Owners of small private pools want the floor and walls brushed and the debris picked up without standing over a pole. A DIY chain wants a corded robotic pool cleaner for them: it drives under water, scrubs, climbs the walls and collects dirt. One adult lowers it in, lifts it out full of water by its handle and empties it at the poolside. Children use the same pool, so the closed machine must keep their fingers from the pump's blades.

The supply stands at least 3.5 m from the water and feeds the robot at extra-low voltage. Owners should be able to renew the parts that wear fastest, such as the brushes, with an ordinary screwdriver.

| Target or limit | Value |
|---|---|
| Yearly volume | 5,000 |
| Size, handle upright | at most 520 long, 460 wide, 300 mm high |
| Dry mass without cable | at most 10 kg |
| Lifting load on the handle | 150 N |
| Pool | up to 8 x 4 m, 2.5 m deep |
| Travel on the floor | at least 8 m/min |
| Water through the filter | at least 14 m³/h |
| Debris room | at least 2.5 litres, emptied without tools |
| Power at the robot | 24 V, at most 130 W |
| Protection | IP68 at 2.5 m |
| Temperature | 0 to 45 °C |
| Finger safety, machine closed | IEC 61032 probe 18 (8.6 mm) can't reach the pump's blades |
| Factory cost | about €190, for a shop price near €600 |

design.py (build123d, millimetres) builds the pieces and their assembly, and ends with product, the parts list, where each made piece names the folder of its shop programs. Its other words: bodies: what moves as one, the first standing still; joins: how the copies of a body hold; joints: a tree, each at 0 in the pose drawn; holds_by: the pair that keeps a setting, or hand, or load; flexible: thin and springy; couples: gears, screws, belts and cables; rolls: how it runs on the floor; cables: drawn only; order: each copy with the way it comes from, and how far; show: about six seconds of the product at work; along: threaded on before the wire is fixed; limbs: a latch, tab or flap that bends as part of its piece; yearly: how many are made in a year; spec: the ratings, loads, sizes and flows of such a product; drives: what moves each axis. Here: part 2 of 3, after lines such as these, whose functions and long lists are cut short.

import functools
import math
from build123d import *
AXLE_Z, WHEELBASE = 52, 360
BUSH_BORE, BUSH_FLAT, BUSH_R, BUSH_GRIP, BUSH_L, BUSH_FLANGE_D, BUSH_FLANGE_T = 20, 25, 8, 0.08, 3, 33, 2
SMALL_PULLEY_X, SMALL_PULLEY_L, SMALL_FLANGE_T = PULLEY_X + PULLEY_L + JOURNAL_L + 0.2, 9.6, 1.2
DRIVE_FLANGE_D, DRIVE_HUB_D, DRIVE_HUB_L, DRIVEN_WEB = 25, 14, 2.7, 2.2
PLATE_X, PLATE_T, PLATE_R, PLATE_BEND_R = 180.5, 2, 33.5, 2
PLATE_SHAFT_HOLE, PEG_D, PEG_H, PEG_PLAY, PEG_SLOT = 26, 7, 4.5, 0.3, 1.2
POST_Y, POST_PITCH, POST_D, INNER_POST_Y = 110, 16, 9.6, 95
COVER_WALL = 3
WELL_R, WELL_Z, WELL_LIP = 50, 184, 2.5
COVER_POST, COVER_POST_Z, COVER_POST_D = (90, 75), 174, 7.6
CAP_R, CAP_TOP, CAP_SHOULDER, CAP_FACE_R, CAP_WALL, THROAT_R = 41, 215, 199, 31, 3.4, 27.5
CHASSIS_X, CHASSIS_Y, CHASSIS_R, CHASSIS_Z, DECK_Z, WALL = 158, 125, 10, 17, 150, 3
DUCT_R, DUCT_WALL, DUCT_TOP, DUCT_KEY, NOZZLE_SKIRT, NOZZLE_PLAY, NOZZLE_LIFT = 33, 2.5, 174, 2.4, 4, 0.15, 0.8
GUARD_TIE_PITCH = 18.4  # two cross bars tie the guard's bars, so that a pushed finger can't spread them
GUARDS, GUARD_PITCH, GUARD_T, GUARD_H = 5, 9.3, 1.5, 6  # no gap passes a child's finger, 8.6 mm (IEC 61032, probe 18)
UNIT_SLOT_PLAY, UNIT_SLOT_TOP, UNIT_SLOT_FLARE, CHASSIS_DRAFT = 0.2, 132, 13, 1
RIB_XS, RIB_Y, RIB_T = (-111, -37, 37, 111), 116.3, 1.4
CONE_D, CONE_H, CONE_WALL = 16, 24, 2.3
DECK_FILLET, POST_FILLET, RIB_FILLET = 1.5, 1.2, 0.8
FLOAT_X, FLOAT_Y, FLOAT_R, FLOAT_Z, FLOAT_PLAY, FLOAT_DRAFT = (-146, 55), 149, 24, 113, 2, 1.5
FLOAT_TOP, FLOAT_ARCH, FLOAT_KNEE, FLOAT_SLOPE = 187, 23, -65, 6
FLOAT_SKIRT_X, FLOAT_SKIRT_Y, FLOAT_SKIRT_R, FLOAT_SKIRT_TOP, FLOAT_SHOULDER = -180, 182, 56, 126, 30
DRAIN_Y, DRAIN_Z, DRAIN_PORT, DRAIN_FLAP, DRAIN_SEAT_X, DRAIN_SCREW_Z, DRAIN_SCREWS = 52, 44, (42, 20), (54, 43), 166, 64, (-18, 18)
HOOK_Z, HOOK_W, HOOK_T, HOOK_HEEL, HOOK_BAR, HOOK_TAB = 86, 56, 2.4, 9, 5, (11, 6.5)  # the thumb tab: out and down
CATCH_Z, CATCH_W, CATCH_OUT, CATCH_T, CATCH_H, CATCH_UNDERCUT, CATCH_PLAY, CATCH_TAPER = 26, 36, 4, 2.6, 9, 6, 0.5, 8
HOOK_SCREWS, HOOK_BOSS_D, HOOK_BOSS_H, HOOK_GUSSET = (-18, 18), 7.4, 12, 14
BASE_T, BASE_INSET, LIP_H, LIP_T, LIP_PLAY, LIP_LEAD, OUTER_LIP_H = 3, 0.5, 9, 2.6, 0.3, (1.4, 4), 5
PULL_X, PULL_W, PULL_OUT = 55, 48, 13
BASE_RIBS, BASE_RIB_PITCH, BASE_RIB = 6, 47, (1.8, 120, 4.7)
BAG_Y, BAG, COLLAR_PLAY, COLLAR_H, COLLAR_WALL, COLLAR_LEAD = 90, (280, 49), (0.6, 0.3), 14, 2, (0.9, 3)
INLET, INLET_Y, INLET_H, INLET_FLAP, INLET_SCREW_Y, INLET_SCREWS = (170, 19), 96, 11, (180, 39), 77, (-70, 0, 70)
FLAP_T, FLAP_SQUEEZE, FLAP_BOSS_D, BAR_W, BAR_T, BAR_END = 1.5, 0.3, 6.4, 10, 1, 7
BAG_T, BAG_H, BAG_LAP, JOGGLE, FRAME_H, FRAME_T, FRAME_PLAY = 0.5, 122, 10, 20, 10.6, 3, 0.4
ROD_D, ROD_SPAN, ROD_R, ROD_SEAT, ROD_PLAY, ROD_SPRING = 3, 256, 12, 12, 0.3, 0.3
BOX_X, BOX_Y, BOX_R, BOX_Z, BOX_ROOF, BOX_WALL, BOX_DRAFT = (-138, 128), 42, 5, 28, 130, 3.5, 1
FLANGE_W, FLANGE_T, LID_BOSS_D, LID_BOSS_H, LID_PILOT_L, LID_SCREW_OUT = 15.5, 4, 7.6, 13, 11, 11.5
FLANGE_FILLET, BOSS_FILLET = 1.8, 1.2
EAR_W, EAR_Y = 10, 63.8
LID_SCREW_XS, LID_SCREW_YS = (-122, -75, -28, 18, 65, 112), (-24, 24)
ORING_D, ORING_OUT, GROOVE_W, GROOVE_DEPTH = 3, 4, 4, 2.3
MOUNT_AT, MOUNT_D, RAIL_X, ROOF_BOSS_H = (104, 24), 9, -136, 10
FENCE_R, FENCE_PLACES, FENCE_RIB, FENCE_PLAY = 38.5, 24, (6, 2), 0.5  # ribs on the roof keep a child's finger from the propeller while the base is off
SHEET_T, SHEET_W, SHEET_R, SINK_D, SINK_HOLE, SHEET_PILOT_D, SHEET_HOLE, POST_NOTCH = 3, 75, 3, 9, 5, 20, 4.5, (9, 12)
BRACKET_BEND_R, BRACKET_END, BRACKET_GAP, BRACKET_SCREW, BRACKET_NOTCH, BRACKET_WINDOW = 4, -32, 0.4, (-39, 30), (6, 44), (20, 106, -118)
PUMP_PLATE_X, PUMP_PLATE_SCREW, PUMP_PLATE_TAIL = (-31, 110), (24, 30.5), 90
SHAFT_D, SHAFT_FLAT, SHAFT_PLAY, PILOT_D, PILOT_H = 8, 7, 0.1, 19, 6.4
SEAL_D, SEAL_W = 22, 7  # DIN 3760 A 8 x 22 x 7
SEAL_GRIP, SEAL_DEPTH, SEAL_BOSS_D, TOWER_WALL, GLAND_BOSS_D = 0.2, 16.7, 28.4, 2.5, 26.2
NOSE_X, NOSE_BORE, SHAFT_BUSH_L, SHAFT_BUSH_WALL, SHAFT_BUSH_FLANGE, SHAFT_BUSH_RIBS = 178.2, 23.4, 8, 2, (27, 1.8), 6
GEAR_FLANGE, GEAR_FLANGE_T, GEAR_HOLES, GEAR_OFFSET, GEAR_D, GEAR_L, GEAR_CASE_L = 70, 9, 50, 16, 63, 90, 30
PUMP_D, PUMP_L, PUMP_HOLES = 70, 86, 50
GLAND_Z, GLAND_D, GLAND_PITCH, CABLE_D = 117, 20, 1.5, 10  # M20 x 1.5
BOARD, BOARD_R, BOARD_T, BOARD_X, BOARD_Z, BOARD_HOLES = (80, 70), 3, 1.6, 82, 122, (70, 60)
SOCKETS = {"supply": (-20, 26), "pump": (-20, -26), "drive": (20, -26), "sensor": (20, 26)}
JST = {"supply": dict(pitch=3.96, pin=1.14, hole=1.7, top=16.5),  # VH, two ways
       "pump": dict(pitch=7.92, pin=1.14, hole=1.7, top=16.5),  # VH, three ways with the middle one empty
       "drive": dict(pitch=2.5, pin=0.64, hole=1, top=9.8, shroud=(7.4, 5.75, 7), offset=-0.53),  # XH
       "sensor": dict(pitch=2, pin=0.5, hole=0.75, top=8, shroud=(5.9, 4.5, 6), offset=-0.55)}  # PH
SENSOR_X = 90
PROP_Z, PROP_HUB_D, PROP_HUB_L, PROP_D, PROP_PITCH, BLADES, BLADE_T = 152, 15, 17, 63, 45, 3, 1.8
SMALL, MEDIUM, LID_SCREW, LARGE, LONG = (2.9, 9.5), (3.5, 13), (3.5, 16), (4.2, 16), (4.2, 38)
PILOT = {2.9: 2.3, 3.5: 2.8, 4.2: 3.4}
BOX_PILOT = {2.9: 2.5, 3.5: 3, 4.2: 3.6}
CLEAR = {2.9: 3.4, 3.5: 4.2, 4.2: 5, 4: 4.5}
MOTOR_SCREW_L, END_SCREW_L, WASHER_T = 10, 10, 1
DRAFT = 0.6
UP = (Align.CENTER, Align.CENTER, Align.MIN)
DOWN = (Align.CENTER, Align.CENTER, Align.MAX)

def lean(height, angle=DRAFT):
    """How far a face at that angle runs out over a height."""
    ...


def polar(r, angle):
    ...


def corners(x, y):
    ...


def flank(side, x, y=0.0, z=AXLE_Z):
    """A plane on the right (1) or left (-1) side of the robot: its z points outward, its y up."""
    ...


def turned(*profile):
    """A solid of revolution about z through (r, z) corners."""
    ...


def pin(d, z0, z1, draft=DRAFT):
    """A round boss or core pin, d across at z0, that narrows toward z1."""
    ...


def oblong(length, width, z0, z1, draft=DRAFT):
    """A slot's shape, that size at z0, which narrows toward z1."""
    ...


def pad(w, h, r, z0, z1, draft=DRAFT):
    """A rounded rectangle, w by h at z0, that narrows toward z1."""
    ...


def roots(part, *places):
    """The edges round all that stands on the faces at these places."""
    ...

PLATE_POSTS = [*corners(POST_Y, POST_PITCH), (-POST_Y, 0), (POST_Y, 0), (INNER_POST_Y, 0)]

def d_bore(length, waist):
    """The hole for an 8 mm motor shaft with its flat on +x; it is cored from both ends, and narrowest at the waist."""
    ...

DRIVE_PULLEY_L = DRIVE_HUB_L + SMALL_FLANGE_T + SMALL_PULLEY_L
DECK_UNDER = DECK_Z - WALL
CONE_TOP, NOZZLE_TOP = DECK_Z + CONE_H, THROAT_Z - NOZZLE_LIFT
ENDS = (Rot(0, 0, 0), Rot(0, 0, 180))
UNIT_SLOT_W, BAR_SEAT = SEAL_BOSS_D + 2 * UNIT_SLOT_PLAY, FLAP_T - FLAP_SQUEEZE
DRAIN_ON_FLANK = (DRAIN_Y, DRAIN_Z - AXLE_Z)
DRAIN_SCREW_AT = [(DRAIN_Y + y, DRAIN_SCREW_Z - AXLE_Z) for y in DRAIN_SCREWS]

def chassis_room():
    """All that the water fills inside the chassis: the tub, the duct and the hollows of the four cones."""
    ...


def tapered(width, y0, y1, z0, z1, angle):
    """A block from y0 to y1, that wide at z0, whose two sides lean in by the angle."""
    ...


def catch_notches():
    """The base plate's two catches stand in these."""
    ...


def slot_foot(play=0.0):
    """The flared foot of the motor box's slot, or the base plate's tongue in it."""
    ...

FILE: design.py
@functools.cache
def make_chassis():
    root = CHASSIS_X - 2
    with BuildPart() as chassis:
        add(pad(2 * CHASSIS_X, 2 * CHASSIS_Y, CHASSIS_R, CHASSIS_Z, DECK_Z, CHASSIS_DRAFT))
        fillet(chassis.edges().group_by(Axis.Z)[-1], 3 + WALL)
        outer = DUCT_R + DUCT_WALL
        add(turned((0, DECK_Z), (outer + 0.3, DECK_Z), (outer, DUCT_TOP), (0, DUCT_TOP)))  # pump duct
        with Locations(*corners(*COVER_POST)):  # cones that carry the top cover and set the float
            add(pin(CONE_D, DECK_Z, CONE_TOP, 1.5))
        fillet(roots(chassis.part, (CHASSIS_X / 2, 0, DECK_Z)), DECK_FILLET)
        add(pad(DUCT_KEY, 2 * (outer + 1.6), 0, DECK_Z, DUCT_TOP - 1))  # keys for the nozzle
        for side in (-1, 1):
            with Locations(flank(side, 0).location):
                with Locations(*PLATE_POSTS):  # posts that reach through the long belt to the side plate
                    add(pin(POST_D, root, PLATE_X))
                with Locations((-POST_Y, 0), (POST_Y, 0)):
                    add([pad(2.2, 2 * POST_PITCH, 0, root, PLATE_X - 1), pin(PEG_D, PLATE_X, PLATE_X + PEG_H, 3)])
                with Locations(((INNER_POST_Y + POST_Y) / 2, 0)):
                    add(pad(POST_Y - INNER_POST_Y, 2.2, 0, root, PLATE_X - 1))
                with Locations(DRAIN_ON_FLANK):  # seat of the drain flap
                    add(pad(DRAIN_PORT[0] + 4.6, DRAIN_PORT[1] + 4.6, 5, root, DRAIN_SEAT_X))
                with Locations(*DRAIN_SCREW_AT):  # bosses that pass through the flap and stop its bar
                    add(pin(FLAP_BOSS_D, root, DRAIN_SEAT_X + BAR_SEAT))
                with Locations((DRAIN_Y, DRAIN_SCREW_Z - AXLE_Z)):
                    add(pad(DRAIN_SCREWS[1] - DRAIN_SCREWS[0], 2, 0, root, DRAIN_SEAT_X))
        fillet(roots(chassis.part, (-CHASSIS_X, 0, HOOK_Z), (CHASSIS_X, 0, HOOK_Z)), POST_FILLET)
        add(chassis_room(), mode=Mode.SUBTRACT)
        for side in (-1, 1):
            with Locations(flank(side, 0).location):
                with Locations(*PLATE_POSTS):
                    add(pin(PILOT[LARGE[0]] + 0.2, PLATE_X + PEG_H, CHASSIS_X + 0.5, 0.5), mode=Mode.SUBTRACT)
                with Locations(*DRAIN_SCREW_AT):
                    add(pin(PILOT[SMALL[0]], DRAIN_SEAT_X + BAR_SEAT, CHASSIS_X - 0.5, 0.5), mode=Mode.SUBTRACT)
                with Locations(DRAIN_ON_FLANK):
                    add(pad(*DRAIN_PORT, 3, DRAIN_SEAT_X, root - WALL), mode=Mode.SUBTRACT)
        with Locations(*[end * Pos(x, CHASSIS_Y, HOOK_Z) * Rot(-90, 0, 0) for end in ENDS for x in HOOK_SCREWS]):
            add(pin(CLEAR[MEDIUM[0]], 0, -2 * WALL), mode=Mode.SUBTRACT)
        add([*catch_notches(), slot_foot()], mode=Mode.SUBTRACT)
        with BuildPart(mode=Mode.PRIVATE) as rib:  # holds a filter frame down, and keeps the cloth off the wall
            with Locations((0, CHASSIS_Y)):
                add(pad(RIB_T, 2 * (CHASSIS_Y - RIB_Y), 0, CHASSIS_Z + FRAME_H + FRAME_PLAY, DECK_UNDER + 1, -0.5))
            add(pad(2 * CHASSIS_X, 2 * (CHASSIS_Y - WALL / 2), 0, CHASSIS_Z, DECK_Z, CHASSIS_DRAFT), mode=Mode.INTERSECT)
        with Locations(*[end * Pos(x, 0) for end in ENDS for x in RIB_XS]):
            add(rib.part)
        fillet([e for e in chassis.edges(Select.NEW) if e.center().Z > CHASSIS_Z + FRAME_H + 1], RIB_FILLET)
        with Locations(flank(-1, 0, 0, CHASSIS_Z).location * Rot(0, 0, 90)):  # slot that the motor box's tower fills; its edges take the short belt's pull
            add(oblong(2 * (UNIT_SLOT_TOP - CHASSIS_Z), UNIT_SLOT_W, CHASSIS_X + 0.5, root - 2 * WALL), mode=Mode.SUBTRACT)
        with Locations(*corners(*MOUNT_AT)[::3]):  # sockets that set the motor box
            add(pin(MOUNT_D + 4.2, DECK_UNDER + 0.5, DECK_UNDER - 3))
            fillet(chassis.edges(Select.NEW), RIB_FILLET)
            add(pin(MOUNT_D + 0.6, DECK_UNDER - 3, DECK_UNDER, 4), mode=Mode.SUBTRACT)
        with Locations(*corners(*MOUNT_AT)):
            add(pin(CLEAR[LARGE[0]] + 0.1, DECK_Z, DECK_UNDER), mode=Mode.SUBTRACT)
        with Locations(*corners(*COVER_POST)):
            add(pin(CLEAR[MEDIUM[0]] + 0.4, CONE_TOP, CONE_TOP - WALL), mode=Mode.SUBTRACT)
    return chassis.part


def nozzle_keyways():
    return pad(DUCT_KEY + 0.8, 2 * (DUCT_R + DUCT_WALL + 3), 0, DUCT_TOP - NOZZLE_SKIRT, DUCT_TOP - 0.3, 4)


@functools.cache
def make_pump_nozzle():
    """Narrows the duct to the cap's throat, and guards the propeller; with the cap unscrewed it lifts out, and the propeller after it."""
    skirt, foot = DUCT_R + DUCT_WALL + NOZZLE_PLAY, DUCT_TOP - NOZZLE_SKIRT
    with BuildPart() as nozzle:
        add(turned((DUCT_R, DUCT_TOP), (THROAT_R + 0.1, NOZZLE_TOP - 2), (THROAT_R, NOZZLE_TOP), (THROAT_R + DUCT_WALL - 0.2, NOZZLE_TOP), (THROAT_R + DUCT_WALL - 0.1, NOZZLE_TOP - 1.4), (DUCT_R + 1.6, DUCT_TOP + 1.6),
                   (skirt + 1.7, DUCT_TOP + 1.6), (skirt + 1.8, foot), (skirt + 0.5, foot), (skirt + 0.05, foot + 0.6), (skirt, DUCT_TOP)))
        add(nozzle_keyways(), mode=Mode.SUBTRACT)
        with BuildPart(mode=Mode.PRIVATE) as guard:
            with GridLocations(GUARD_PITCH, 0, GUARDS, 1):
                add(pad(GUARD_T, 2 * DUCT_R, 0, NOZZLE_TOP, NOZZLE_TOP - GUARD_H, 1))
            with GridLocations(0, GUARD_TIE_PITCH, 1, 2):
                add(pad(2 * DUCT_R, GUARD_T, 0, NOZZLE_TOP, NOZZLE_TOP - GUARD_H, 1))
            add(turned((0, DUCT_TOP), (DUCT_R + 1, DUCT_TOP), (THROAT_R + 1, NOZZLE_TOP - 2), (THROAT_R + 1, NOZZLE_TOP), (0, NOZZLE_TOP)), mode=Mode.INTERSECT)
        add(guard.part)
    return nozzle.part


def float_plan(left, half, radius):
    """The float's outline, with round corners on the cable's side."""
    with BuildSketch() as plan:
        with Locations((left, 0)):
            Rectangle(FLOAT_X[1] - left, 2 * half, align=(Align.MIN, Align.CENTER))
        fillet(plan.vertices().group_by(Axis.X)[0], radius)
    return plan.sketch


def float_hollows():
    """Room in the float's underside for the chassis with its duct and cones, and for the motor box's screws."""
    with BuildPart() as room:
        add(pad(4 * CHASSIS_X, 2 * (CHASSIS_Y - lean(FLOAT_Z - CHASSIS_Z, CHASSIS_DRAFT) + FLOAT_PLAY), 0, FLOAT_Z, DECK_Z, 2 * FLOAT_DRAFT))
        add(pin(2 * (DUCT_R + DUCT_WALL + 3.5), DECK_Z, CONE_TOP - 1, FLOAT_DRAFT))
        for side in (-1, 1):
            with Locations((-COVER_POST[0], side * COVER_POST[1])):  # with a lead-in, which clears the cone's fillet
                add([pin(CONE_D + 0.2, DECK_Z, CONE_TOP, FLOAT_DRAFT), pin(CONE_D + 2 * DECK_FILLET + 0.2, DECK_Z, DECK_Z + 2 * DECK_FILLET, 45)])
            add(Pos(-MOUNT_AT[0], side * MOUNT_AT[1]) * pin(13, DECK_Z, DECK_Z + 5, 3))
    return room.part


@functools.cache
def make_float():
    """An arched saddle of foam on the deck, with a skirt over each roller. Two posts of the cover and its well keep it down."""
    ledge, outer = WELL_Z - COVER_WALL - 0.3, WELL_R + COVER_WALL + 4
    with BuildPart() as saddle:
        add(extrude(Pos(0, 0, FLOAT_Z) * float_plan(FLOAT_X[0], FLOAT_Y, FLOAT_R), FLOAT_TOP - FLOAT_Z + 1, taper=FLOAT_DRAFT, mode=Mode.PRIVATE))
        with BuildSketch(Plane.YZ.offset(FLOAT_KNEE)) as over:
            with BuildLine():
                arch = ThreePointArc((-FLOAT_Y, FLOAT_TOP - FLOAT_ARCH), (0, FLOAT_TOP), (FLOAT_Y, FLOAT_TOP - FLOAT_ARCH))
                Polyline(arch @ 1, (FLOAT_Y, FLOAT_TOP + FLOAT_ARCH), (-FLOAT_Y, FLOAT_TOP + FLOAT_ARCH), arch @ 0)
            make_face()
        for way in ((1, 0, 0), (-1, 0, -lean(1, FLOAT_SLOPE))):  # level on the right, falling with the crown on the left
            extrude(over.sketch, 2 * CHASSIS_X, way, mode=Mode.SUBTRACT)
        with BuildPart(mode=Mode.PRIVATE) as skirts:
            add(extrude(Pos(0, 0, FLOAT_Z) * float_plan(FLOAT_SKIRT_X, FLOAT_SKIRT_Y, FLOAT_SKIRT_R), DECK_Z - FLOAT_Z - 2, taper=FLOAT_DRAFT, mode=Mode.PRIVATE))
            for angle in (90, 135, 180, 225, 270):  # under the cover's shoulder
                x, y = polar(1, angle)
                corner = Vector(FLOAT_SKIRT_X + FLOAT_SKIRT_R, math.copysign(FLOAT_SKIRT_Y - FLOAT_SKIRT_R, y), FLOAT_SKIRT_TOP)
                split(bisect_by=Plane(corner + Vector(x, y) * FLOAT_SKIRT_R, z_dir=Vector(x, y, 0) * lean(1, FLOAT_SHOULDER) + Vector(0, 0, 1)), keep=Keep.BOTTOM)
        add(skirts.part)
        add(float_hollows(), mode=Mode.SUBTRACT)
        for radius, floor in ((WELL_R, CONE_TOP - 1), (outer, ledge)):  # room for the cap and the well, open to the right
            add(Pos(radius, 0) * oblong(4 * radius, 2 * radius, floor, FLOAT_TOP + 1, -FLOAT_DRAFT), mode=Mode.SUBTRACT)
        with Locations(*[(-COVER_POST[0], side * COVER_POST[1]) for side in (-1, 1)]):
            add(pin(CONE_D + 11, FLOAT_TOP, CONE_TOP, 3), mode=Mode.SUBTRACT)
    return saddle.part


# ---------------------------------------------------------------- base plate, flaps and filters
BASE_Z = CHASSIS_Z - BASE_T
FLAP_Z = CHASSIS_Z + INLET_H
COLLAR = tuple(v - play for v, play in zip(BAG, COLLAR_PLAY))
CATCH_Y = CHASSIS_Y - lean(CATCH_Z - CHASSIS_Z, CHASSIS_DRAFT)  # the hook's inner face, where it catches
CATCH_TIP = (CATCH_Y + CATCH_OUT, CATCH_Z - lean(CATCH_OUT, CATCH_UNDERCUT))


def base_lip(length, height, lead):
    """A lip along x that stands on z = 0; its face y = 0 looks at the chassis' wall, and falls away at the top."""
    with BuildPart() as lip:
        with BuildSketch(Plane.YZ):
            knee = height - lead[1]
            Polygon((-LIP_T, 0), (0, 0), (-lean(knee, 1), knee), (-lead[0], height), (lean(height, 1) - LIP_T, height), align=None)
        extrude(amount=length / 2, both=True)
        add(tapered(length, -LIP_T, 0, 0, height, 10), mode=Mode.INTERSECT)
    return lip.part


def base_catch():
    """Fills a notch in the chassis' wall; its undercut shelf lies in the hook's window, and three ramps lead the hook over it."""
    face, back, top = CATCH_Y, CHASSIS_Y - WALL - LIP_PLAY, CATCH_Z + CATCH_H
    tip, under = CATCH_TIP
    with BuildPart() as catch:
        with BuildSketch(Plane.YZ):
            Polygon((back, CHASSIS_Z), (CHASSIS_Y - BASE_INSET, CHASSIS_Z), (face, CATCH_Z), (tip, under), (tip - 0.2, under + 1.2), (tip - 1, CATCH_Z + CATCH_T - 0.5),
                    (face - 0.5, CATCH_Z + CATCH_T), (face - 0.7, top), (back + 0.3, top), align=None)
        extrude(amount=CATCH_W / 2, both=True)
        add(tapered(CATCH_W, back, tip, CHASSIS_Z, top, CATCH_TAPER), mode=Mode.INTERSECT)
        with BuildPart(mode=Mode.PRIVATE) as ramp:
            add(Pos(0, face) * pad(2, 2 * CATCH_OUT, 0, CATCH_Z + 1, top, 1))
            split(bisect_by=Plane((0, face - 1, 0), z_dir=(0, 1, 0)))
            split(bisect_by=Plane((0, tip - 0.3, under + 1.2), z_dir=(0, top - under - 1.2, tip - face + 0.7)), keep=Keep.BOTTOM)
        with GridLocations(CATCH_W / 3, 0, 3, 1):
            add(ramp.part)
    return catch.part


@functools.cache
def make_base_plate():
    socket, long, short = (ROD_D + ROD_PLAY) / 2, CHASSIS_X - CHASSIS_R - 1, CATCH_W / 2 - 2
    catch, end_lip, outer_lip = base_catch(), base_lip(long - short, LIP_H, LIP_LEAD), base_lip(PULL_W - 6, OUTER_LIP_H, (LIP_LEAD[0], 2.5))
    left_lip = base_lip(CHASSIS_Y - CHASSIS_R - BOX_Y - FLANGE_W + 7, LIP_H, LIP_LEAD)
    with BuildPart() as base:
        add(pad(2 * CHASSIS_X, 2 * (CHASSIS_Y - BASE_INSET), CHASSIS_R, CHASSIS_Z, BASE_Z, 20))
        with Locations((-PULL_X, 0), (PULL_X, 0)):  # pulls on both sides of each hook: the fingers lift here while the thumb presses its tab
            add(pad(PULL_W, 2 * (CHASSIS_Y + PULL_OUT), 6, CHASSIS_Z, BASE_Z, 20))
        with Locations(*ENDS):
            with Locations((0, BAG_Y)):  # collar for the filter bag
                knee = CHASSIS_Z + COLLAR_H - COLLAR_LEAD[1]
                add([oblong(*COLLAR, CHASSIS_Z, knee), oblong(*(v - 2 * lean(knee - CHASSIS_Z) for v in COLLAR), knee, CHASSIS_Z + COLLAR_H, math.degrees(math.atan2(*COLLAR_LEAD)))])
                add(oblong(*(v - 2 * COLLAR_WALL for v in COLLAR), CHASSIS_Z + COLLAR_H, CHASSIS_Z), mode=Mode.SUBTRACT)
            with Locations((0, INLET_Y)):  # inlet, whose rim is the flap's seat
                add(pad(*(v + 2 * COLLAR_WALL for v in INLET), 6, CHASSIS_Z, FLAP_Z))
                add(pad(*INLET, 4, BASE_Z, FLAP_Z), mode=Mode.SUBTRACT)
            with Locations((0, INLET_SCREW_Y)):
                add(pad(INLET_SCREWS[-1] - INLET_SCREWS[0], 1.8, 0, CHASSIS_Z, FLAP_Z))
            with Locations(*[(x, INLET_SCREW_Y) for x in INLET_SCREWS]):
                add(pin(FLAP_BOSS_D, CHASSIS_Z, FLAP_Z + BAR_SEAT))  # passes through the flap and stops its bar
                add(pin(PILOT[SMALL[0]], FLAP_Z + BAR_SEAT, CHASSIS_Z, 0.5), mode=Mode.SUBTRACT)
            with Locations(*[(side * ((ROD_SPAN + ROD_PLAY) / 2 + ROD_SPRING), BAG_Y) for side in (-1, 1)]):  # sockets, against which the filter rod's legs spring
                add(pin(7, CHASSIS_Z, CHASSIS_Z + ROD_SEAT))
                add(turned((0, CHASSIS_Z), (socket, CHASSIS_Z), (socket, CHASSIS_Z + ROD_SEAT - 1), (socket + 0.4, CHASSIS_Z + ROD_SEAT), (0, CHASSIS_Z + ROD_SEAT)), mode=Mode.SUBTRACT)
            add(catch)
            with Locations(*[(side * (long + short) / 2, CHASSIS_Y - WALL - LIP_PLAY, CHASSIS_Z) for side in (-1, 1)]):  # lips that set it in the chassis
                add(end_lip)
            with Locations(*[Pos(side * PULL_X, CHASSIS_Y + LIP_PLAY, CHASSIS_Z) * Rot(0, 0, 180) for side in (-1, 1)]):  # and two outside, so that a load of water can't spread the wall
                add(outer_lip)
        run = CHASSIS_Y - CHASSIS_R - 1  # the lips along the flanks stiffen it; the left one makes way for the motor box
        add(Pos(CHASSIS_X - WALL - LIP_PLAY, 0, CHASSIS_Z) * Rot(0, 0, -90) * base_lip(2 * run, LIP_H, LIP_LEAD))
        with Locations(*[Pos(WALL + LIP_PLAY - CHASSIS_X, side * (run + BOX_Y + FLANGE_W - 8) / 2, CHASSIS_Z) * Rot(0, 0, 90) for side in (-1, 1)]):
            add(left_lip)
        with Locations((-BASE_RIB_PITCH / 2, 0)):
            with GridLocations(BASE_RIB_PITCH, 0, BASE_RIBS, 1):  # ribs, which the suction draws up against the motor box's lid
                add(pad(*BASE_RIB[:2], 0, CHASSIS_Z, CHASSIS_Z + BASE_RIB[2], 1))
        add(slot_foot(LIP_PLAY) & Pos(WALL / 2 + 0.4 - CHASSIS_X, 0) * pad(2.2, 2 * UNIT_SLOT_W, 0, CHASSIS_Z, BOX_Z))  # shuts the foot of the chassis' slot
    return base.part


HOOK_L = HOOK_Z - CATCH_Z + CATCH_PLAY
HOOK_END = -HOOK_L - HOOK_BAR


def hook_tab():
    """The hook's flared end, which also leads the catch in."""
    tip = HOOK_END - HOOK_TAB[1]
    with BuildPart() as tab:
        with BuildSketch(Plane.YZ):
            Polygon((HOOK_END, 0), (tip, HOOK_TAB[0]), (tip + HOOK_T - 0.3, HOOK_TAB[0] + 1.2), (HOOK_END + 1.4, HOOK_T), (HOOK_END + 1.4, 0), align=None)
        extrude(amount=HOOK_W / 2 - 6, both=True)
    return tab.part


@functools.cache
def make_base_hook():
    """Hangs on the chassis' end wall (z = 0). The base plate's catch lies in its window, so the load runs straight up the arm; a thumb on the tab frees it."""
    with BuildPart() as hook:
        with Locations((0, (HOOK_HEEL + HOOK_END) / 2)):
            add(pad(HOOK_W, HOOK_HEEL - HOOK_END, 4, 0, HOOK_T, 1))
        add(hook_tab())
        with Locations((0, (CATCH_H + 2) / 2 - HOOK_L)):
            add(pad(CATCH_W, CATCH_H + 2, 1, 0, HOOK_T, -CATCH_UNDERCUT), mode=Mode.SUBTRACT)
        with BuildPart(mode=Mode.PRIVATE) as gusset:
            add(Pos(0, -HOOK_GUSSET / 2) * pad(1.6, HOOK_GUSSET, 0, HOOK_T - 0.5, HOOK_BOSS_H - 2))
            split(bisect_by=Plane((0, -HOOK_GUSSET, HOOK_T + 0.5), z_dir=(0, 1, -2.5)))
        with Locations(*[(x, 0) for x in HOOK_SCREWS]):
            add([pin(HOOK_BOSS_D, HOOK_T - 0.5, HOOK_BOSS_H), gusset.part])
            add(pin(PILOT[MEDIUM[0]] + 0.1, 0, HOOK_BOSS_H - 1.2, 0.5), mode=Mode.SUBTRACT)
    return hook.part


def strip(length, width, thickness, holes, hole_d, radius, offset=0.0):
    """A flat strip with a row of holes on the x axis; its middle lies offset along y."""
    with BuildPart() as flat:
        with BuildSketch():
            with Locations((0, offset)):
                RectangleRounded(length, width, radius)
            with Locations(*[(x, 0) for x in holes]):
                Circle(hole_d / 2, mode=Mode.SUBTRACT)
        extrude(amount=thickness)
    return flat.part


# length, width, thickness, holes, their size, corner radius, offset
INLET_FLAP_CUT = (*INLET_FLAP, FLAP_T, INLET_SCREWS, FLAP_BOSS_D, 3, INLET_FLAP[1] / 2 - BAR_W / 2 - 1.5)
DRAIN_FLAP_CUT = (*DRAIN_FLAP, FLAP_T, DRAIN_SCREWS, FLAP_BOSS_D, 3, DRAIN_FLAP[1] / 2 - BAR_W / 2 - 2)
INLET_BAR_CUT = (2 * (INLET_SCREWS[-1] + BAR_END), BAR_W, BAR_T, INLET_SCREWS, CLEAR[SMALL[0]], 2, 0)
DRAIN_BAR_CUT = (2 * (DRAIN_SCREWS[-1] + BAR_END), BAR_W, BAR_T, DRAIN_SCREWS, CLEAR[SMALL[0]], 2, 0)


def make_inlet_flap():
    return strip(*INLET_FLAP_CUT)


def make_drain_flap():
    return strip(*DRAIN_FLAP_CUT)


def make_inlet_bar():
    return strip(*INLET_BAR_CUT)


def make_drain_bar():
    return strip(*DRAIN_BAR_CUT)


JOGGLE_AT, JOGGLE_H = BAG_LAP / 2 + 1, BAG_T + 0.02
JOGGLE_L = JOGGLE_H / lean(1, JOGGLE)


def make_filter_wall():
    """A band of filter cloth; one end laps over the other, and they are sewn together."""
    side, lap = BAG[1] / 2, BAG_LAP / 2
    with BuildPart() as wall:
        with BuildSketch():
            SlotOverall(*(v + 2 * BAG_T for v in BAG))
            SlotOverall(*BAG, mode=Mode.SUBTRACT)
            with Locations((lap, side)):
                Rectangle(JOGGLE_AT - lap + JOGGLE_L, 4 * BAG_T, align=(Align.MIN, Align.CENTER), mode=Mode.SUBTRACT)
            inner = [(-lap, side + JOGGLE_H), (JOGGLE_AT, side + JOGGLE_H), (JOGGLE_AT + JOGGLE_L, side)]
            Polygon(*inner, *[(x, y + BAG_T) for x, y in inner[::-1]], align=None)
        extrude(amount=BAG_H)
    return wall.part


def make_filter_top():
    """Its edge is turned down inside the wall, and sewn to it."""
    with BuildPart() as top:
        add(oblong(*BAG, -BAG_LAP, BAG_T, 0))
        fillet(top.edges().group_by(Axis.Z)[-1], BAG_T)
        add(oblong(*(v - 2 * BAG_T for v in BAG), -BAG_LAP, 0, 0), mode=Mode.SUBTRACT)
    return top.part


@functools.cache
def make_filter_frame():
    """Welded round the bag's mouth; it slips over the collar, and is shut in under the chassis' ribs and the motor box's ears."""
    with BuildPart() as frame:
        add(oblong(*(v + 2 * (BAG_T + FRAME_T) for v in BAG), 0, FRAME_H))
        add(oblong(*(v + 2 * BAG_T for v in BAG), FRAME_H, 0, -DRAFT), mode=Mode.SUBTRACT)
        with Locations((0, BAG[1] / 2)):  # room for the wall's lap
            add(pad(2 * (JOGGLE_AT + JOGGLE_L), 2 * (BAG_T + JOGGLE_H), 0, FRAME_H, 0, -DRAFT), mode=Mode.SUBTRACT)
    return frame.part


ROD_H = BAG_H - BAG_T - ROD_D / 2


def make_filter_rod():
    with BuildPart() as rod:
        with BuildLine() as path:
            FilletPolyline((-ROD_SPAN / 2, 0, 0), (-ROD_SPAN / 2, 0, ROD_H), (ROD_SPAN / 2, 0, ROD_H), (ROD_SPAN / 2, 0, 0), radius=ROD_R)
        with BuildSketch():
            with Locations((-ROD_SPAN / 2, 0)):
                Circle(ROD_D / 2)
        sweep(path=path.wire())
    return rod.part


# ---------------------------------------------------------------- motor box
BOX_TOP = BOX_ROOF + BOX_WALL
LID_Z = BOX_Z - GROOVE_DEPTH - BOX_WALL
LID_SCREWS = [(x, side * (BOX_Y + LID_SCREW_OUT)) for x in LID_SCREW_XS for side in (-1, 1)] + [(x + way * LID_SCREW_OUT, y) for x, way in zip(BOX_X, (-1, 1)) for y in LID_SCREW_YS]
GEAR_SCREWS = [(x, y + GEAR_OFFSET) for x, y in corners(GEAR_HOLES / 2, GEAR_HOLES / 2)]
GEAR_SEAT, GEAR_X, PUMP_Z, BRACKET_Z = -BOX_X[0] + BOX_WALL + 0.3, RAIL_X + SHEET_T, BOX_ROOF - SHEET_T, BOX_ROOF - BRACKET_GAP
BRACKET_SCREWS = [(BRACKET_SCREW[0], side * BRACKET_SCREW[1]) for side in (-1, 1)]
PUMP_PLATE_SCREWS = [*corners(*PUMP_PLATE_SCREW), (PUMP_PLATE_TAIL, 0)]
FENCE_TURNS = [(k + 0.5) * 360 / FENCE_PLACES for k in range(FENCE_PLACES)]
FENCE = [Rot(0, 0, turn) * Pos(FENCE_R, 0, 0) for turn in FENCE_TURNS if min(math.dist(polar(FENCE_R, turn), at) for at in PUMP_PLATE_SCREWS) > LID_BOSS_D]  # four bosses stand in for ribs
PUMP_SCREWS = [polar(PUMP_HOLES / 2, 45 + 90 * k) for k in range(4)]
BOARD_SCREWS = corners(BOARD_HOLES[0] / 2, BOARD_HOLES[1] / 2)
GLAND_X = -GEAR_SEAT - SEAL_DEPTH
SENSOR_Z = BOX_Z + 5.5


def box_layer(out, z0, z1, draft=BOX_DRAFT):
    """The box's plan, so far out from its inside at the rim."""
    return Pos(sum(BOX_X) / 2, 0) * pad(BOX_X[1] - BOX_X[0] + 2 * out, 2 * (BOX_Y + out), BOX_R + out, z0, z1, draft)


def seal_radius(height):
    return (SEAL_D - SEAL_GRIP) / 2 + lean(height - 1.5 * SEAL_W, 0.5)


def seal_bore(z):
    """The bore for two lip seals and their retainer, on a wall whose outside is at z, with the motor's pilot; the outer seal has the least grip."""
    top = z + SEAL_DEPTH
    return turned((0, z - 8), (PILOT_D / 2 + 0.03, z - 8), (PILOT_D / 2 + 0.1, z), (seal_radius(0), z), (seal_radius(SEAL_DEPTH - 1.2), top - 1.2), (SEAL_D / 2 + 0.5, top), (0, top))


def box_tower():
    """Carries the drive shaft's seals, its bush and the gland out through the chassis' slot, and fills it; in the flank's coordinates."""
    root, foot, rise, hollow = GEAR_SEAT - 5, BOX_Z - AXLE_Z, GLAND_Z - AXLE_Z, SEAL_BOSS_D - 2 * TOWER_WALL
    with BuildPart() as tower:
        with Locations(Pos(0, foot) * Rot(0, 0, 90)):
            add(oblong(2 * (rise - foot) + SEAL_BOSS_D, SEAL_BOSS_D, -GLAND_X, root, -0.5))
        split(bisect_by=Plane((0, foot, 0), z_dir=(0, 1, 0)))
        with Locations((0, (rise + foot + FLANGE_T + 0.5) / 2)):
            add(pad(hollow, rise - foot - FLANGE_T - 0.5, 0, -GLAND_X, root), mode=Mode.SUBTRACT)
        add([pin(SEAL_BOSS_D + 0.2, root, NOSE_X), Pos(0, rise) * pin(GLAND_BOSS_D, root, -GLAND_X)])
    return tower.part


@functools.cache
def box_room():
    with BuildPart() as room:
        add(box_layer(0, BOX_Z, BOX_ROOF))
        fillet(room.edges().group_by(Axis.Z)[-1], 2)
    return room.part


@functools.cache
def make_motor_box(gland_d=GLAND_D):
    end = flank(-1, 0).location
    rise = GLAND_Z - AXLE_Z
    with BuildPart() as box:
        add(box_layer(BOX_WALL, BOX_Z, BOX_TOP))
        fillet(box.edges().group_by(Axis.Z)[-1], 2 + BOX_WALL)
        add(box_layer(FLANGE_W, BOX_Z, BOX_Z + FLANGE_T, 1))
        fillet(roots(box.part, (0, BOX_Y + FLANGE_W - 1, BOX_Z + FLANGE_T)), FLANGE_FILLET)
        with Locations(*[(x, 0) for x in LID_SCREW_XS]):  # ears that hold the filter frames down
            add(pad(EAR_W, 2 * EAR_Y, 0, BOX_Z, BOX_Z + FLANGE_T, 1))
        for x, y in LID_SCREWS[:2 * len(LID_SCREW_XS)]:  # ribs that stiffen the long walls against the water
            way = math.copysign(1, y)
            with BuildSketch(Plane.YZ.offset(x)):
                Polygon((way * (BOX_Y + 1), BOX_Z + 1), (y - way * 2.5, BOX_Z + 1), (y - way * 2.5, BOX_Z + LID_BOSS_H), (way * (BOX_Y + BOX_WALL + 2), BOX_ROOF - 8), (way * (BOX_Y + 1), BOX_ROOF - 3), align=None)
            rib = extrude(amount=1.5, both=True, mode=Mode.PRIVATE)
            add(rib & Pos(x, y) * pad(2.8, 30, 0, BOX_Z, BOX_ROOF, 0.5))
            fillet(box.edges(Select.NEW), RIB_FILLET)
        for x, y in LID_SCREWS:
            add(Pos(x, y) * pin(LID_BOSS_D, BOX_Z + 1, BOX_Z + LID_BOSS_H, 1))
        with Locations(*corners(*MOUNT_AT)):  # mounts, which hang it from the deck
            add(pin(MOUNT_D + 0.3, BOX_TOP, DECK_UNDER))
        with Locations(*BRACKET_SCREWS, *PUMP_PLATE_SCREWS):  # blind bosses for the motors' plates
            add(pin(LID_BOSS_D + 0.4, BOX_TOP - 1, BOX_TOP + ROOF_BOSS_H, 1))
        add(pin(SEAL_BOSS_D, BOX_TOP - 2, BOX_TOP + SEAL_DEPTH))
        fillet(roots(box.part, (BOARD_X - 20, 0, BOX_TOP)), BOSS_FILLET)
        add(end * box_tower())
        fillet([e for e in box.edges(Select.NEW) if e.center().Z > BOX_Z + FLANGE_T + FLANGE_FILLET], RIB_FILLET)
        with Locations(*FENCE):  # finger guard round the duct's mouth
            add(pad(*FENCE_RIB, 0, BOX_TOP - 2, DECK_UNDER - FENCE_PLAY))
        add(box_room(), mode=Mode.SUBTRACT)
        with Locations(*[(RAIL_X - 1.25, side * (SHEET_W / 2 - 6)) for side in (-1, 1)]):  # rails on which the gearmotor's bracket seats square
            add(pad(2.5, 3, 0, BOX_ROOF + 0.5, BOX_Z + 4, 0))
        with Locations(*BRACKET_SCREWS):  # it meets the roof only here, so that the motor's pilot sets its height
            add(pin(LID_BOSS_D + 2, BOX_ROOF + 0.5, BRACKET_Z, 10))
        with Locations(*BRACKET_SCREWS, *PUMP_PLATE_SCREWS):
            add(pin(BOX_PILOT[MEDIUM[0]] + 0.1, BRACKET_Z, BOX_ROOF + LID_PILOT_L, 0.5), mode=Mode.SUBTRACT)
        with Locations(*[(BOARD_X + x, y) for x, y in BOARD_SCREWS]):
            add(pin(6.6, BOX_ROOF + 0.5, BOARD_Z))
            add(pin(BOX_PILOT[SMALL[0]], BOARD_Z, BOX_ROOF + 1, 0.5), mode=Mode.SUBTRACT)
        with Locations(*LID_SCREWS):
            add(pin(BOX_PILOT[LID_SCREW[0]] + 0.1, BOX_Z, BOX_Z + LID_PILOT_L, 0.5), mode=Mode.SUBTRACT)
        with Locations(*corners(*MOUNT_AT)):
            add(pin(BOX_PILOT[LARGE[0]] + 0.1, DECK_UNDER, BOX_TOP - 0.5, 0.5), mode=Mode.SUBTRACT)
        add(seal_bore(BOX_TOP), mode=Mode.SUBTRACT)
        with Locations(end):
            add(seal_bore(GEAR_SEAT), mode=Mode.SUBTRACT)
            add(pin(NOSE_BORE, NOSE_X, -GLAND_X - 0.5, 0.5), mode=Mode.SUBTRACT)  # seat of the shaft's bush, and a grease pocket behind it
            with Locations((0, rise)):  # tapped M20 x 1.5 for the gland
                add(pin(gland_d, -GLAND_X, -RAIL_X - 1, DRAFT * (gland_d < GLAND_D)), mode=Mode.SUBTRACT)
    return box.part


SHAFT_BUSH_BORE = SHAFT_D + SHAFT_PLAY

@functools.cache
def make_shaft_bush(bore=SHAFT_BUSH_BORE):
    """Pressed into the tower's nose, it takes the short belt's pull next to the pulley and keeps sand from the seals; z = 0 is under its flange."""
    rim, hub, flange = (NOSE_BORE + BUSH_GRIP) / 2, SHAFT_D / 2 + SHAFT_BUSH_WALL + 0.3, SHAFT_BUSH_FLANGE
    end, slant = rim - lean(SHAFT_BUSH_L, 0.5), lean(SHAFT_BUSH_L)
    with BuildPart() as bush:
        add(turned((0, flange[1]), (flange[0] / 2 - 0.1, flange[1]), (flange[0] / 2, 0), (rim, 0), (end, 0.8 - SHAFT_BUSH_L), (end - 0.5, -SHAFT_BUSH_L), (rim - SHAFT_BUSH_WALL + slant, -SHAFT_BUSH_L),
                   (rim - SHAFT_BUSH_WALL, 0), (hub, 0), (hub - slant, -SHAFT_BUSH_L), (SHAFT_BUSH_BORE / 2 + 0.5, -SHAFT_BUSH_L), (SHAFT_BUSH_BORE / 2 - 0.5, 1 - SHAFT_BUSH_L), (0, 1 - SHAFT_BUSH_L)))
        add(pin(bore, -SHAFT_BUSH_L, flange[1], DRAFT * (bore < SHAFT_BUSH_BORE)), mode=Mode.SUBTRACT)
        with PolarLocations((rim - SHAFT_BUSH_WALL + hub) / 2, SHAFT_BUSH_RIBS):
            add(pad(rim - SHAFT_BUSH_WALL - hub + 1, 1.5, 0, 0, 0.5 - SHAFT_BUSH_L))
    return bush.part


def countersinks(places):
    """For ISO 10642 M4, into a face at z = 0 from above."""
    depth = (SINK_D - SINK_HOLE) / 2
    return [Pos(x, y) * turned((0, 0), (SINK_D / 2, 0), (SINK_HOLE / 2, -depth), (SINK_HOLE / 2, -SHEET_T), (0, -SHEET_T)) for x, y in places]


BRACKET_FOOT = AXLE_Z + GEAR_OFFSET - GEAR_FLANGE / 2
BOARD_POST_X = BOARD_X - BOARD_HOLES[0] / 2


@functools.cache
def make_drive_bracket():
    """An angle that holds the gearmotor against the box's end, and lies under its roof."""
    inner, under = BRACKET_BEND_R, BRACKET_Z - SHEET_T
    with BuildPart() as bracket:
        with BuildSketch(Plane.XZ) as section:
            Polygon((RAIL_X, BRACKET_FOOT), (GEAR_X, BRACKET_FOOT), (GEAR_X, under), (BRACKET_END, under), (BRACKET_END, BRACKET_Z), (RAIL_X, BRACKET_Z), align=None)
            fillet(section.vertices().sort_by_distance((RAIL_X, BRACKET_Z, 0))[0], inner + SHEET_T)
            fillet([v for v in section.vertices() if math.dist((v.X, v.Y), (GEAR_X, under)) < 0.1], inner)
        extrude(amount=SHEET_W / 2, both=True)
        with BuildSketch(Plane.XY.offset(under)):  # it clears the pump motor
            depth, width = BRACKET_NOTCH
            Polygon((BRACKET_END, -width / 2), (BRACKET_END, width / 2), (BRACKET_END - depth, width / 2 - 2 * depth), (BRACKET_END - depth, 2 * depth - width / 2), align=None)
            with Locations(*BRACKET_SCREWS):
                Circle(SHEET_HOLE / 2)
        extrude(amount=SHEET_T, mode=Mode.SUBTRACT)
        width, sill, reach = BRACKET_WINDOW  # for the cable and its plug
        with Locations((reach, 0, sill)):
            Box(2 * (reach - RAIL_X), width, BOX_ROOF - sill, align=(Align.MAX, Align.CENTER, Align.MIN), mode=Mode.SUBTRACT)
        ends = [e for e in bracket.edges().filter_by(GeomType.LINE) if abs(e.length - SHEET_T) < 0.01 and min(abs(abs(e.center().Y) - v / 2) for v in (SHEET_W, width)) < 0.01]
        fillet([e for e in ends if min(abs(e.center().X - x) for x in (BRACKET_END, reach)) < 0.01 or min(abs(e.center().Z - z) for z in (BRACKET_FOOT, sill)) < 0.01], SHEET_R)
        with Locations(flank(-1, -RAIL_X).location):
            add([*countersinks(GEAR_SCREWS), pin(SHEET_PILOT_D, 0, -SHEET_T, 0)], mode=Mode.SUBTRACT)
    return bracket.part


@functools.cache
def make_pump_plate():
    """z = 0 is the face that lies on the box's roof; the long tail spreads the motor's heat."""
    with BuildPart() as plate:
        with BuildSketch():
            with Locations((sum(PUMP_PLATE_X) / 2, 0)):
                RectangleRounded(PUMP_PLATE_X[1] - PUMP_PLATE_X[0], SHEET_W, SHEET_R)
            Circle(SHEET_PILOT_D / 2, mode=Mode.SUBTRACT)
            with Locations(*PUMP_PLATE_SCREWS):
                Circle(SHEET_HOLE / 2, mode=Mode.SUBTRACT)
            with Locations((BOARD_POST_X, -SHEET_W / 2), (BOARD_POST_X, SHEET_W / 2)):  # notches for the board's posts
                RectangleRounded(POST_NOTCH[0], 2 * POST_NOTCH[1], SHEET_R, mode=Mode.SUBTRACT)
        extrude(amount=-SHEET_T)
        add(countersinks(PUMP_SCREWS), mode=Mode.SUBTRACT)
    return plate.part


@functools.cache
def make_box_lid():
    floor = BOX_Z - GROOVE_DEPTH
    with BuildPart() as lid:
        add(box_layer(FLANGE_W, floor, LID_Z, 2))
        for out, width, top in ((ORING_OUT + GROOVE_W / 2 + 2, 2, BOX_Z), (ORING_OUT - GROOVE_W / 2, 2.4, BOX_Z)):  # the two lands of the O-ring's groove
            add(box_layer(out, floor, top, 2) - box_layer(out - width, top, floor, 2))
        add(box_layer(-0.3, floor, BOX_Z + 2.5, 2) - box_layer(-1.9, BOX_Z + 2.5, floor, 2))  # pilot lip
        with Locations(*[(x, 0) for x in LID_SCREW_XS]):
            add(pad(2.2, 2 * BOX_Y - 2, 0, floor, BOX_Z + 2, 1))
        with Locations(*LID_SCREWS):
            add(pin(LID_BOSS_D + 0.2, floor, BOX_Z, 2))
            add(pin(CLEAR[LID_SCREW[0]] + 0.1, BOX_Z, LID_Z), mode=Mode.SUBTRACT)
        with Locations((SENSOR_X, 0)):
            add(pin(6.6, floor, SENSOR_Z))
            add(pin(BOX_PILOT[SMALL[0]], SENSOR_Z, floor - 1, 0.5), mode=Mode.SUBTRACT)
    return lid.part


def make_lid_seal():
    """O-ring 225 x 3, as it lies in the lid's groove."""
    with BuildSketch(Plane.XY.offset(BOX_Z - GROOVE_DEPTH / 2)) as plan:
        with Locations((sum(BOX_X) / 2, 0)):
            RectangleRounded(BOX_X[1] - BOX_X[0] + 2 * ORING_OUT, 2 * (BOX_Y + ORING_OUT), BOX_R + ORING_OUT)
    way = plan.sketch.wire()
    with BuildPart() as ring:
        with BuildSketch(Plane(way @ 0, z_dir=way % 0)):
            Circle(ORING_D / 2)
        sweep(path=way)
    return ring.part


BLADE_ROWS = ((5.2, 3.4), (11, 8.5), (16, 13), (22, 17.5), (27, 19.5), (PROP_D / 2 + 0.5, 18))  # radius, half chord


def blade_rise(radius, half):
    """How far a blade's edge lies over its middle."""
    return PROP_PITCH * math.atan2(half, radius) / (2 * math.pi)


@functools.cache
def make_propeller():
    """Right-handed: it lifts the water when it turns clockwise, seen from above."""
    with BuildPart() as blade:
        for radius, half in BLADE_ROWS:
            rise, mid = blade_rise(radius, half), PROP_HUB_L / 2
            with BuildSketch(Plane.YZ.offset(radius)):
                with BuildLine():
                    for way in (1, -1):
                        ThreePointArc((-half, mid - rise + way * BLADE_T / 3), (0, mid + way * BLADE_T * 0.65), (half, mid + rise + way * BLADE_T / 3))
                        Line((way * half, mid + way * rise - BLADE_T / 3), (way * half, mid + way * rise + BLADE_T / 3))
                make_face()
        loft()
        Cylinder(PROP_D / 2, PROP_HUB_L, align=UP, mode=Mode.INTERSECT)
    with BuildPart() as propeller:
        end = PROP_HUB_D / 2 - lean(PROP_HUB_L / 2)
        add(turned((0, 0), (end, 0), (PROP_HUB_D / 2, PROP_HUB_L / 2), (end, PROP_HUB_L), (0, PROP_HUB_L)))
        with PolarLocations(0, BLADES):
            add(blade.part)
        add(d_bore(PROP_HUB_L, PROP_HUB_L / 2), mode=Mode.SUBTRACT)
    return propeller.part


def make_control_board():
    with BuildPart() as board:
        with BuildSketch():
            RectangleRounded(*BOARD, BOARD_R)
            with Locations(*BOARD_SCREWS):
                Circle(1.6, mode=Mode.SUBTRACT)
            for name, at in SOCKETS.items():
                with Locations(at):
                    with GridLocations(JST[name]["pitch"], 0, 2, 1):
                        Circle(JST[name]["hole"] / 2, mode=Mode.SUBTRACT)
        extrude(amount=BOARD_T)
    return board.part


# ---------------------------------------------------------------- bought units
SHAFT_INSIDE, TAP_DEPTH = 14, 8
DRIVE_SHOULDER = SMALL_PULLEY_X - SMALL_FLANGE_T - DRIVE_HUB_L + GEAR_X
DRIVE_SHAFT_L = DRIVE_SHOULDER + DRIVE_PULLEY_L - 0.3
PUMP_SHAFT_L = PROP_Z - PUMP_Z + PROP_HUB_L - 0.3
GEAR_TAGS = [(side * 22, GEAR_OFFSET + 16, -GEAR_L - 3) for side in (-1, 1)]
PUMP_TAGS = [(24, side * 12, -PUMP_L - 3) for side in (-1, 1)]


def make_drive_motor():
    """z = 0 is the flange's face; the output shaft is the z axis, and the motor lies GEAR_OFFSET over it."""
    with BuildPart() as motor:
        with Locations((0, GEAR_OFFSET)):
            add(pad(GEAR_FLANGE, GEAR_FLANGE, 6, 0, -GEAR_FLANGE_T, 0))
            r = GEAR_D / 2
            add(turned((0, 0), (r + 1.5, 0), (r, -GEAR_CASE_L), (r - 0.6, -GEAR_CASE_L), (r - 0.6, -GEAR_CASE_L - 1), (r, -GEAR_CASE_L - 1), (r, 7 - GEAR_L), (r - 0.6, 7 - GEAR_L), (r - 0.6, 1.5 - GEAR_L),
                       (r - 2, -GEAR_L), (12, -GEAR_L), (11, -GEAR_L - 4), (0, -GEAR_L - 4)))
        with Locations(*GEAR_TAGS):
            Box(0.8, 4.8, 7)
        Cylinder(PILOT_D / 2, PILOT_H, align=UP)
        with Locations(*GEAR_SCREWS):
            Cylinder(2, TAP_DEPTH, align=DOWN, mode=Mode.SUBTRACT)
        Cylinder(SHAFT_D / 2 + 0.03, 2 * SHAFT_INSIDE, mode=Mode.SUBTRACT)
    return motor.part


def make_pump_motor():
    r = PUMP_D / 2
    with BuildPart() as motor:
        add(turned((0, PILOT_H), (PILOT_D / 2, PILOT_H), (PILOT_D / 2, 0), (r - 1, 0), (r, -1), (r, -10), (r - 0.6, -10), (r - 0.6, -11), (r, -11), (r, 14 - PUMP_L), (r - 0.6, 14 - PUMP_L),
                   (r - 0.6, 1.5 - PUMP_L), (r - 2, -PUMP_L), (14, -PUMP_L), (13, -PUMP_L - 5), (0, -PUMP_L - 5)))
        with Locations(*PUMP_TAGS):
            Box(4.8, 0.8, 7)
        with Locations(*PUMP_SCREWS):
            Cylinder(2, TAP_DEPTH + 1, align=DOWN, mode=Mode.SUBTRACT)
        Cylinder(SHAFT_D / 2 + 0.03, 2 * SHAFT_INSIDE, mode=Mode.SUBTRACT)
    return motor.part


def motor_shaft(shoulder, length):
    with BuildPart() as shaft:
        add(turned((0, -SHAFT_INSIDE), (SHAFT_D / 2, -SHAFT_INSIDE), (SHAFT_D / 2, length - 1.5), (SHAFT_D / 2 - 0.6, length), (0, length)))
        with Locations((SHAFT_FLAT - SHAFT_D / 2, 0, shoulder)):
            Box(SHAFT_D, SHAFT_D, length, align=(Align.MIN, Align.CENTER, Align.MIN), mode=Mode.SUBTRACT)
        with Locations((0, 0, length)):
            Cylinder(2, END_SCREW_L, align=DOWN, mode=Mode.SUBTRACT)
    return shaft.part


def make_shaft_seal():
    """DIN 3760 A; the open side with the spring is +z, toward the water."""
    r, h, w = SHAFT_D / 2, (SEAL_D - SHAFT_D) / 2, SEAL_W
    ring = [(0.93, 0), (1, 0.1), (1, 0.9), (0.93, 1), (0.76, 1), (0.72, 0.95), (0.72, 0.28)]
    lip = [(0.3, 0.28), (0.25, 0.42), (0.3, 0.56), (0.3, 0.76), (0.36, 0.8), (0.36, 0.88), (0.3, 0.95), (0.23, 0.95), (0, 0.72), (0.205, 0.28), (0.22, 0)]
    return turned(*[(r + a * h, b * w) for a, b in ring], *[(r + a * w, b * w) for a, b in lip])


def make_seal_retainer():
    """A push-in ring for a 22 mm bore; its eight teeth point to +z and bite into the wall."""
    tip = seal_radius(2 * SEAL_W + 1) + 0.03
    with BuildPart() as retainer:
        add(turned((8, 0), (10, 0), (tip, 0.9), (tip, 1.2), (9.9, 0.3), (8, 0.3)))
        with PolarLocations(tip + 0.5, 8):
            Box(3.6, 3.5, 3, mode=Mode.SUBTRACT)
    return retainer.part


def make_cable_stop():
    """A two-ear clamp, crimped on the cable's sheath; its ears bear on the gland's inner end."""
    with BuildPart() as stop:
        with BuildSketch():
            Circle(CABLE_D / 2 + 0.7)
            RectangleRounded(CABLE_D + 7, 4, 1)
            Circle(CABLE_D / 2, mode=Mode.SUBTRACT)
            RectangleRounded(CABLE_D + 5.6, 2.6, 0.3, mode=Mode.SUBTRACT)
        extrude(amount=-6.5)
    return stop.part


CABLE_GLAND_D = 20  # entry thread, major diameter
CABLE_GLAND_TL = 9  # length of the entry thread, from the hexagon
CABLE_GLAND_RING = 1  # sealing ring under the hexagon, squeezed
CABLE_GLAND_S = 25  # spanner size of body and dome nut
CABLE_GLAND_H = 27  # height above the panel, tightened
CABLE_GLAND_HEX = 6.5  # top of the body's hexagon above the panel
CABLE_GLAND_NECK = 21.2  # neck inside the dome nut
CABLE_GLAND_SEAL = 17.2  # outside of the seal
CABLE_GLAND_CMAX = 13  # thickest cable


def cable_gland_helper(s, z, h):
    with BuildPart() as hexagon:
        with Locations((0, 0, z)):
            Cylinder(0.578 * s, h, align=(Align.CENTER, Align.CENTER, Align.MIN))
        chamfer(hexagon.faces().sort_by(Axis.Z)[-1].edges(), 0.05 * s)
        with BuildSketch(Plane.XY.offset(z)):
            RegularPolygon(s / 2, 6, major_radius=False)
        extrude(amount=h, mode=Mode.INTERSECT)
    return hexagon.part


def make_cable_gland_body():
    r, top, end = CABLE_GLAND_D / 2, 0.66 * CABLE_GLAND_H, CABLE_GLAND_RING - CABLE_GLAND_TL
    with BuildPart() as body:
        add(cable_gland_helper(CABLE_GLAND_S, CABLE_GLAND_RING, CABLE_GLAND_HEX - CABLE_GLAND_RING))
        with BuildSketch(Plane.XZ):  # entry thread below, neck for the dome nut above
            Polygon((0, end), (r - 0.7, end), (r, end + 0.7), (r, CABLE_GLAND_RING + 0.5), (CABLE_GLAND_NECK / 2, CABLE_GLAND_RING + 0.5), (CABLE_GLAND_NECK / 2, top), (0, top), align=None)
        revolve(axis=Axis.Z)
        with BuildSketch(Plane.XZ):  # cable bore, and the pocket of the seal
            Polygon((0, -CABLE_GLAND_TL - 1), (CABLE_GLAND_CMAX / 2 + 0.4, -CABLE_GLAND_TL - 1), (CABLE_GLAND_CMAX / 2 + 0.4, CABLE_GLAND_HEX), (CABLE_GLAND_SEAL / 2, CABLE_GLAND_HEX), (CABLE_GLAND_SEAL / 2, top + 1), (0, top + 1), align=None)
        revolve(axis=Axis.Z, mode=Mode.SUBTRACT)
    return body.part


def make_cable_gland_seal():
    """Drawn with its open bore, which the dome nut closes on the cable"""
    with BuildPart() as seal:
        with BuildSketch(Plane.XZ):
            Polygon((CABLE_GLAND_CMAX / 2, CABLE_GLAND_HEX), (CABLE_GLAND_SEAL / 2 - 0.05, CABLE_GLAND_HEX), (CABLE_GLAND_SEAL / 2 - 0.05, 0.7 * CABLE_GLAND_H), (CABLE_GLAND_CMAX / 2 + 0.6, 0.93 * CABLE_GLAND_H), (CABLE_GLAND_CMAX / 2, 0.93 * CABLE_GLAND_H), align=None)
        revolve(axis=Axis.Z)
        with BuildSketch():  # the sealing ring under the hexagon
            Circle(CABLE_GLAND_S / 2)
            Circle(CABLE_GLAND_D / 2 + 0.1, mode=Mode.SUBTRACT)
        extrude(amount=CABLE_GLAND_RING)
    return seal.part


def make_cable_gland_dome_nut():
    low, mouth = CABLE_GLAND_HEX + 1, CABLE_GLAND_CMAX / 2 + 0.7
    with BuildPart() as nut:
        add(cable_gland_helper(CABLE_GLAND_S, low, 0.64 * CABLE_GLAND_H - low))
        with BuildSketch(Plane.XZ):  # the rounded dome
            with BuildLine():
                Polyline((0, low), (0.48 * CABLE_GLAND_S, low), (0.48 * CABLE_GLAND_S, 0.7 * CABLE_GLAND_H))
                RadiusArc((0.48 * CABLE_GLAND_S, 0.7 * CABLE_GLAND_H), (mouth + 0.5, CABLE_GLAND_H), -0.42 * CABLE_GLAND_S)
                Polyline((mouth + 0.5, CABLE_GLAND_H), (0, CABLE_GLAND_H), (0, low))
            make_face()
        revolve(axis=Axis.Z)
        with BuildSketch(Plane.XZ):  # thread, then the cone that squeezes the seal
            Polygon((0, low - 1), (CABLE_GLAND_NECK / 2 + 0.05, low - 1), (CABLE_GLAND_NECK / 2 + 0.05, 0.67 * CABLE_GLAND_H), (CABLE_GLAND_SEAL / 2, 0.7 * CABLE_GLAND_H + 0.1), (mouth, 0.93 * CABLE_GLAND_H), (mouth, CABLE_GLAND_H + 1), (0, CABLE_GLAND_H + 1), align=None)
        revolve(axis=Axis.Z, mode=Mode.SUBTRACT)
    return nut.part


VH_END, VH_BASE, PIN_GRIP = 1.95, 3.2, 0.02
SHROUD_WALL, SHROUD_FLOOR, SHROUD_PLAY, SHROUD_TAIL, SHROUD_KEY = 0.6, 1.8, 0.1, 3.4, 0.8


def make_vh_socket(name):
    """JST VH header, standing on the board."""
    pitch, post = JST[name]["pitch"], JST[name]["pin"]
    with BuildPart() as socket:
        with Locations((0, -1.4)):
            Box(pitch + 2 * VH_END, 6.8, VH_BASE, align=UP)
        with Locations((0, 2.85)):  # the wall that keys and latches the plug
            Box(pitch + 1.5, 1.7, 9.4, align=UP)
        with Locations((0, 0, -3.7)):
            with GridLocations(pitch, 0, 2, 1):
                Box(post, post, 14.6, align=UP)
    return socket.part


def make_vh_plug(name):
    """JST VHR, on its socket."""
    pitch, contact = JST[name]["pitch"], JST[name]["pin"] - PIN_GRIP
    with BuildPart() as plug:
        with Locations((0, -1.5, VH_BASE)):
            Box(pitch + 2 * VH_END, 7, JST[name]["top"] - VH_BASE, align=UP)
        with Locations((0, 3.2, 9.6)):
            Box(4.5, 3, 2, align=UP)
        with Locations((0, 4.3, 5)):
            Box(4.5, 1, 10, align=UP)
        with GridLocations(pitch, 0, 2, 1):
            Box(contact, contact, 11.5, align=UP, mode=Mode.SUBTRACT)
    return plug.part


def make_shrouded_socket(name):
    """JST XH or PH header, standing on the board; a slot in its shroud keys the plug."""
    kind = JST[name]
    length, width, height = kind["shroud"]
    with BuildPart() as socket:
        with Locations((0, kind["offset"])):
            Box(length, width, height, align=UP)
            with Locations((0, 0, SHROUD_FLOOR)):
                Box(length - 2 * SHROUD_WALL, width - 2 * SHROUD_WALL, height, align=UP, mode=Mode.SUBTRACT)
            with Locations((0, width / 2, SHROUD_FLOOR)):
                Box(kind["pitch"], 4 * SHROUD_WALL, height, align=UP, mode=Mode.SUBTRACT)
        with Locations((0, 0, -SHROUD_TAIL)):
            with GridLocations(kind["pitch"], 0, 2, 1):
                Box(kind["pin"], kind["pin"], SHROUD_TAIL + height - 1, align=UP)
    return socket.part


def make_shrouded_plug(name):
    """JST XHP or PHR, in its socket."""
    kind = JST[name]
    length, width, height = kind["shroud"]
    inset, contact = 2 * (SHROUD_WALL + SHROUD_PLAY), kind["pin"] - PIN_GRIP
    with BuildPart() as plug:
        with Locations((0, kind["offset"], SHROUD_FLOOR)):
            Box(length - inset, width - inset, kind["top"] - SHROUD_FLOOR, align=UP)
            with Locations((0, (width - inset) / 2)):
                Box(kind["pitch"] - 2 * SHROUD_PLAY, 2 * SHROUD_KEY, kind["top"] - SHROUD_FLOOR, align=UP)
        with Locations((0, kind["offset"], kind["top"])):  # the ledge to pull it by
            Box(length, width - inset, 1, align=DOWN)
        with GridLocations(kind["pitch"], 0, 2, 1):
            Box(contact, contact, height, align=UP, mode=Mode.SUBTRACT)
    return plug.part


SENSOR_EYE, SENSOR_OUT = 1.4, 17


def make_water_sensor():
    """Two stainless electrodes in a small block with a screw eye; z = 0 is under the eye."""
    with BuildPart() as sensor:
        with Locations((0, 2)):
            Box(9, 13, SENSOR_EYE, align=UP)
        with Locations((0, SENSOR_OUT - 5, -3)):
            Box(16, 10, 9, align=UP)
            with GridLocations(10, 0, 2, 1):
                Cylinder(0.8, SENSOR_Z - BOX_Z + GROOVE_DEPTH - 3.6, align=DOWN)
        Cylinder(CLEAR[SMALL[0]] / 2, SENSOR_EYE, align=UP, mode=Mode.SUBTRACT)
    return sensor.part


def ring(bore, outside, thickness):
    return turned((bore / 2, 0), (outside / 2, 0), (outside / 2, thickness), (bore / 2, thickness))


def pan_screw(d, length, head_d, head_h, point):
    """A pan-head screw with a cross recess; z = 0 is under the head."""
    with BuildPart() as screw:
        add(turned((0, -length), (point[0] / 2, -length), (d / 2, point[1] - length), (d / 2, 0), (head_d / 2, 0), (head_d / 2, 0.55 * head_h), (0.33 * head_d, head_h), (0, head_h)))
        with BuildSketch(Plane.XY.offset(head_h)):
            Rectangle(0.55 * head_d, 0.2 * d)
            Rectangle(0.2 * d, 0.55 * head_d)
        extrude(amount=-0.6 * head_h, mode=Mode.SUBTRACT)
    return screw.part


@functools.cache
def tapping_screw(size):
    d, length = size
    return pan_screw(d, length, 1.9 * d, 0.83 * d, (0.2 * d, 0.8 * d))


@functools.cache
def machine_screw(length):
    """ISO 7045 M4"""
    return pan_screw(4, length, 8, 3.1, (3.1, 0.48))
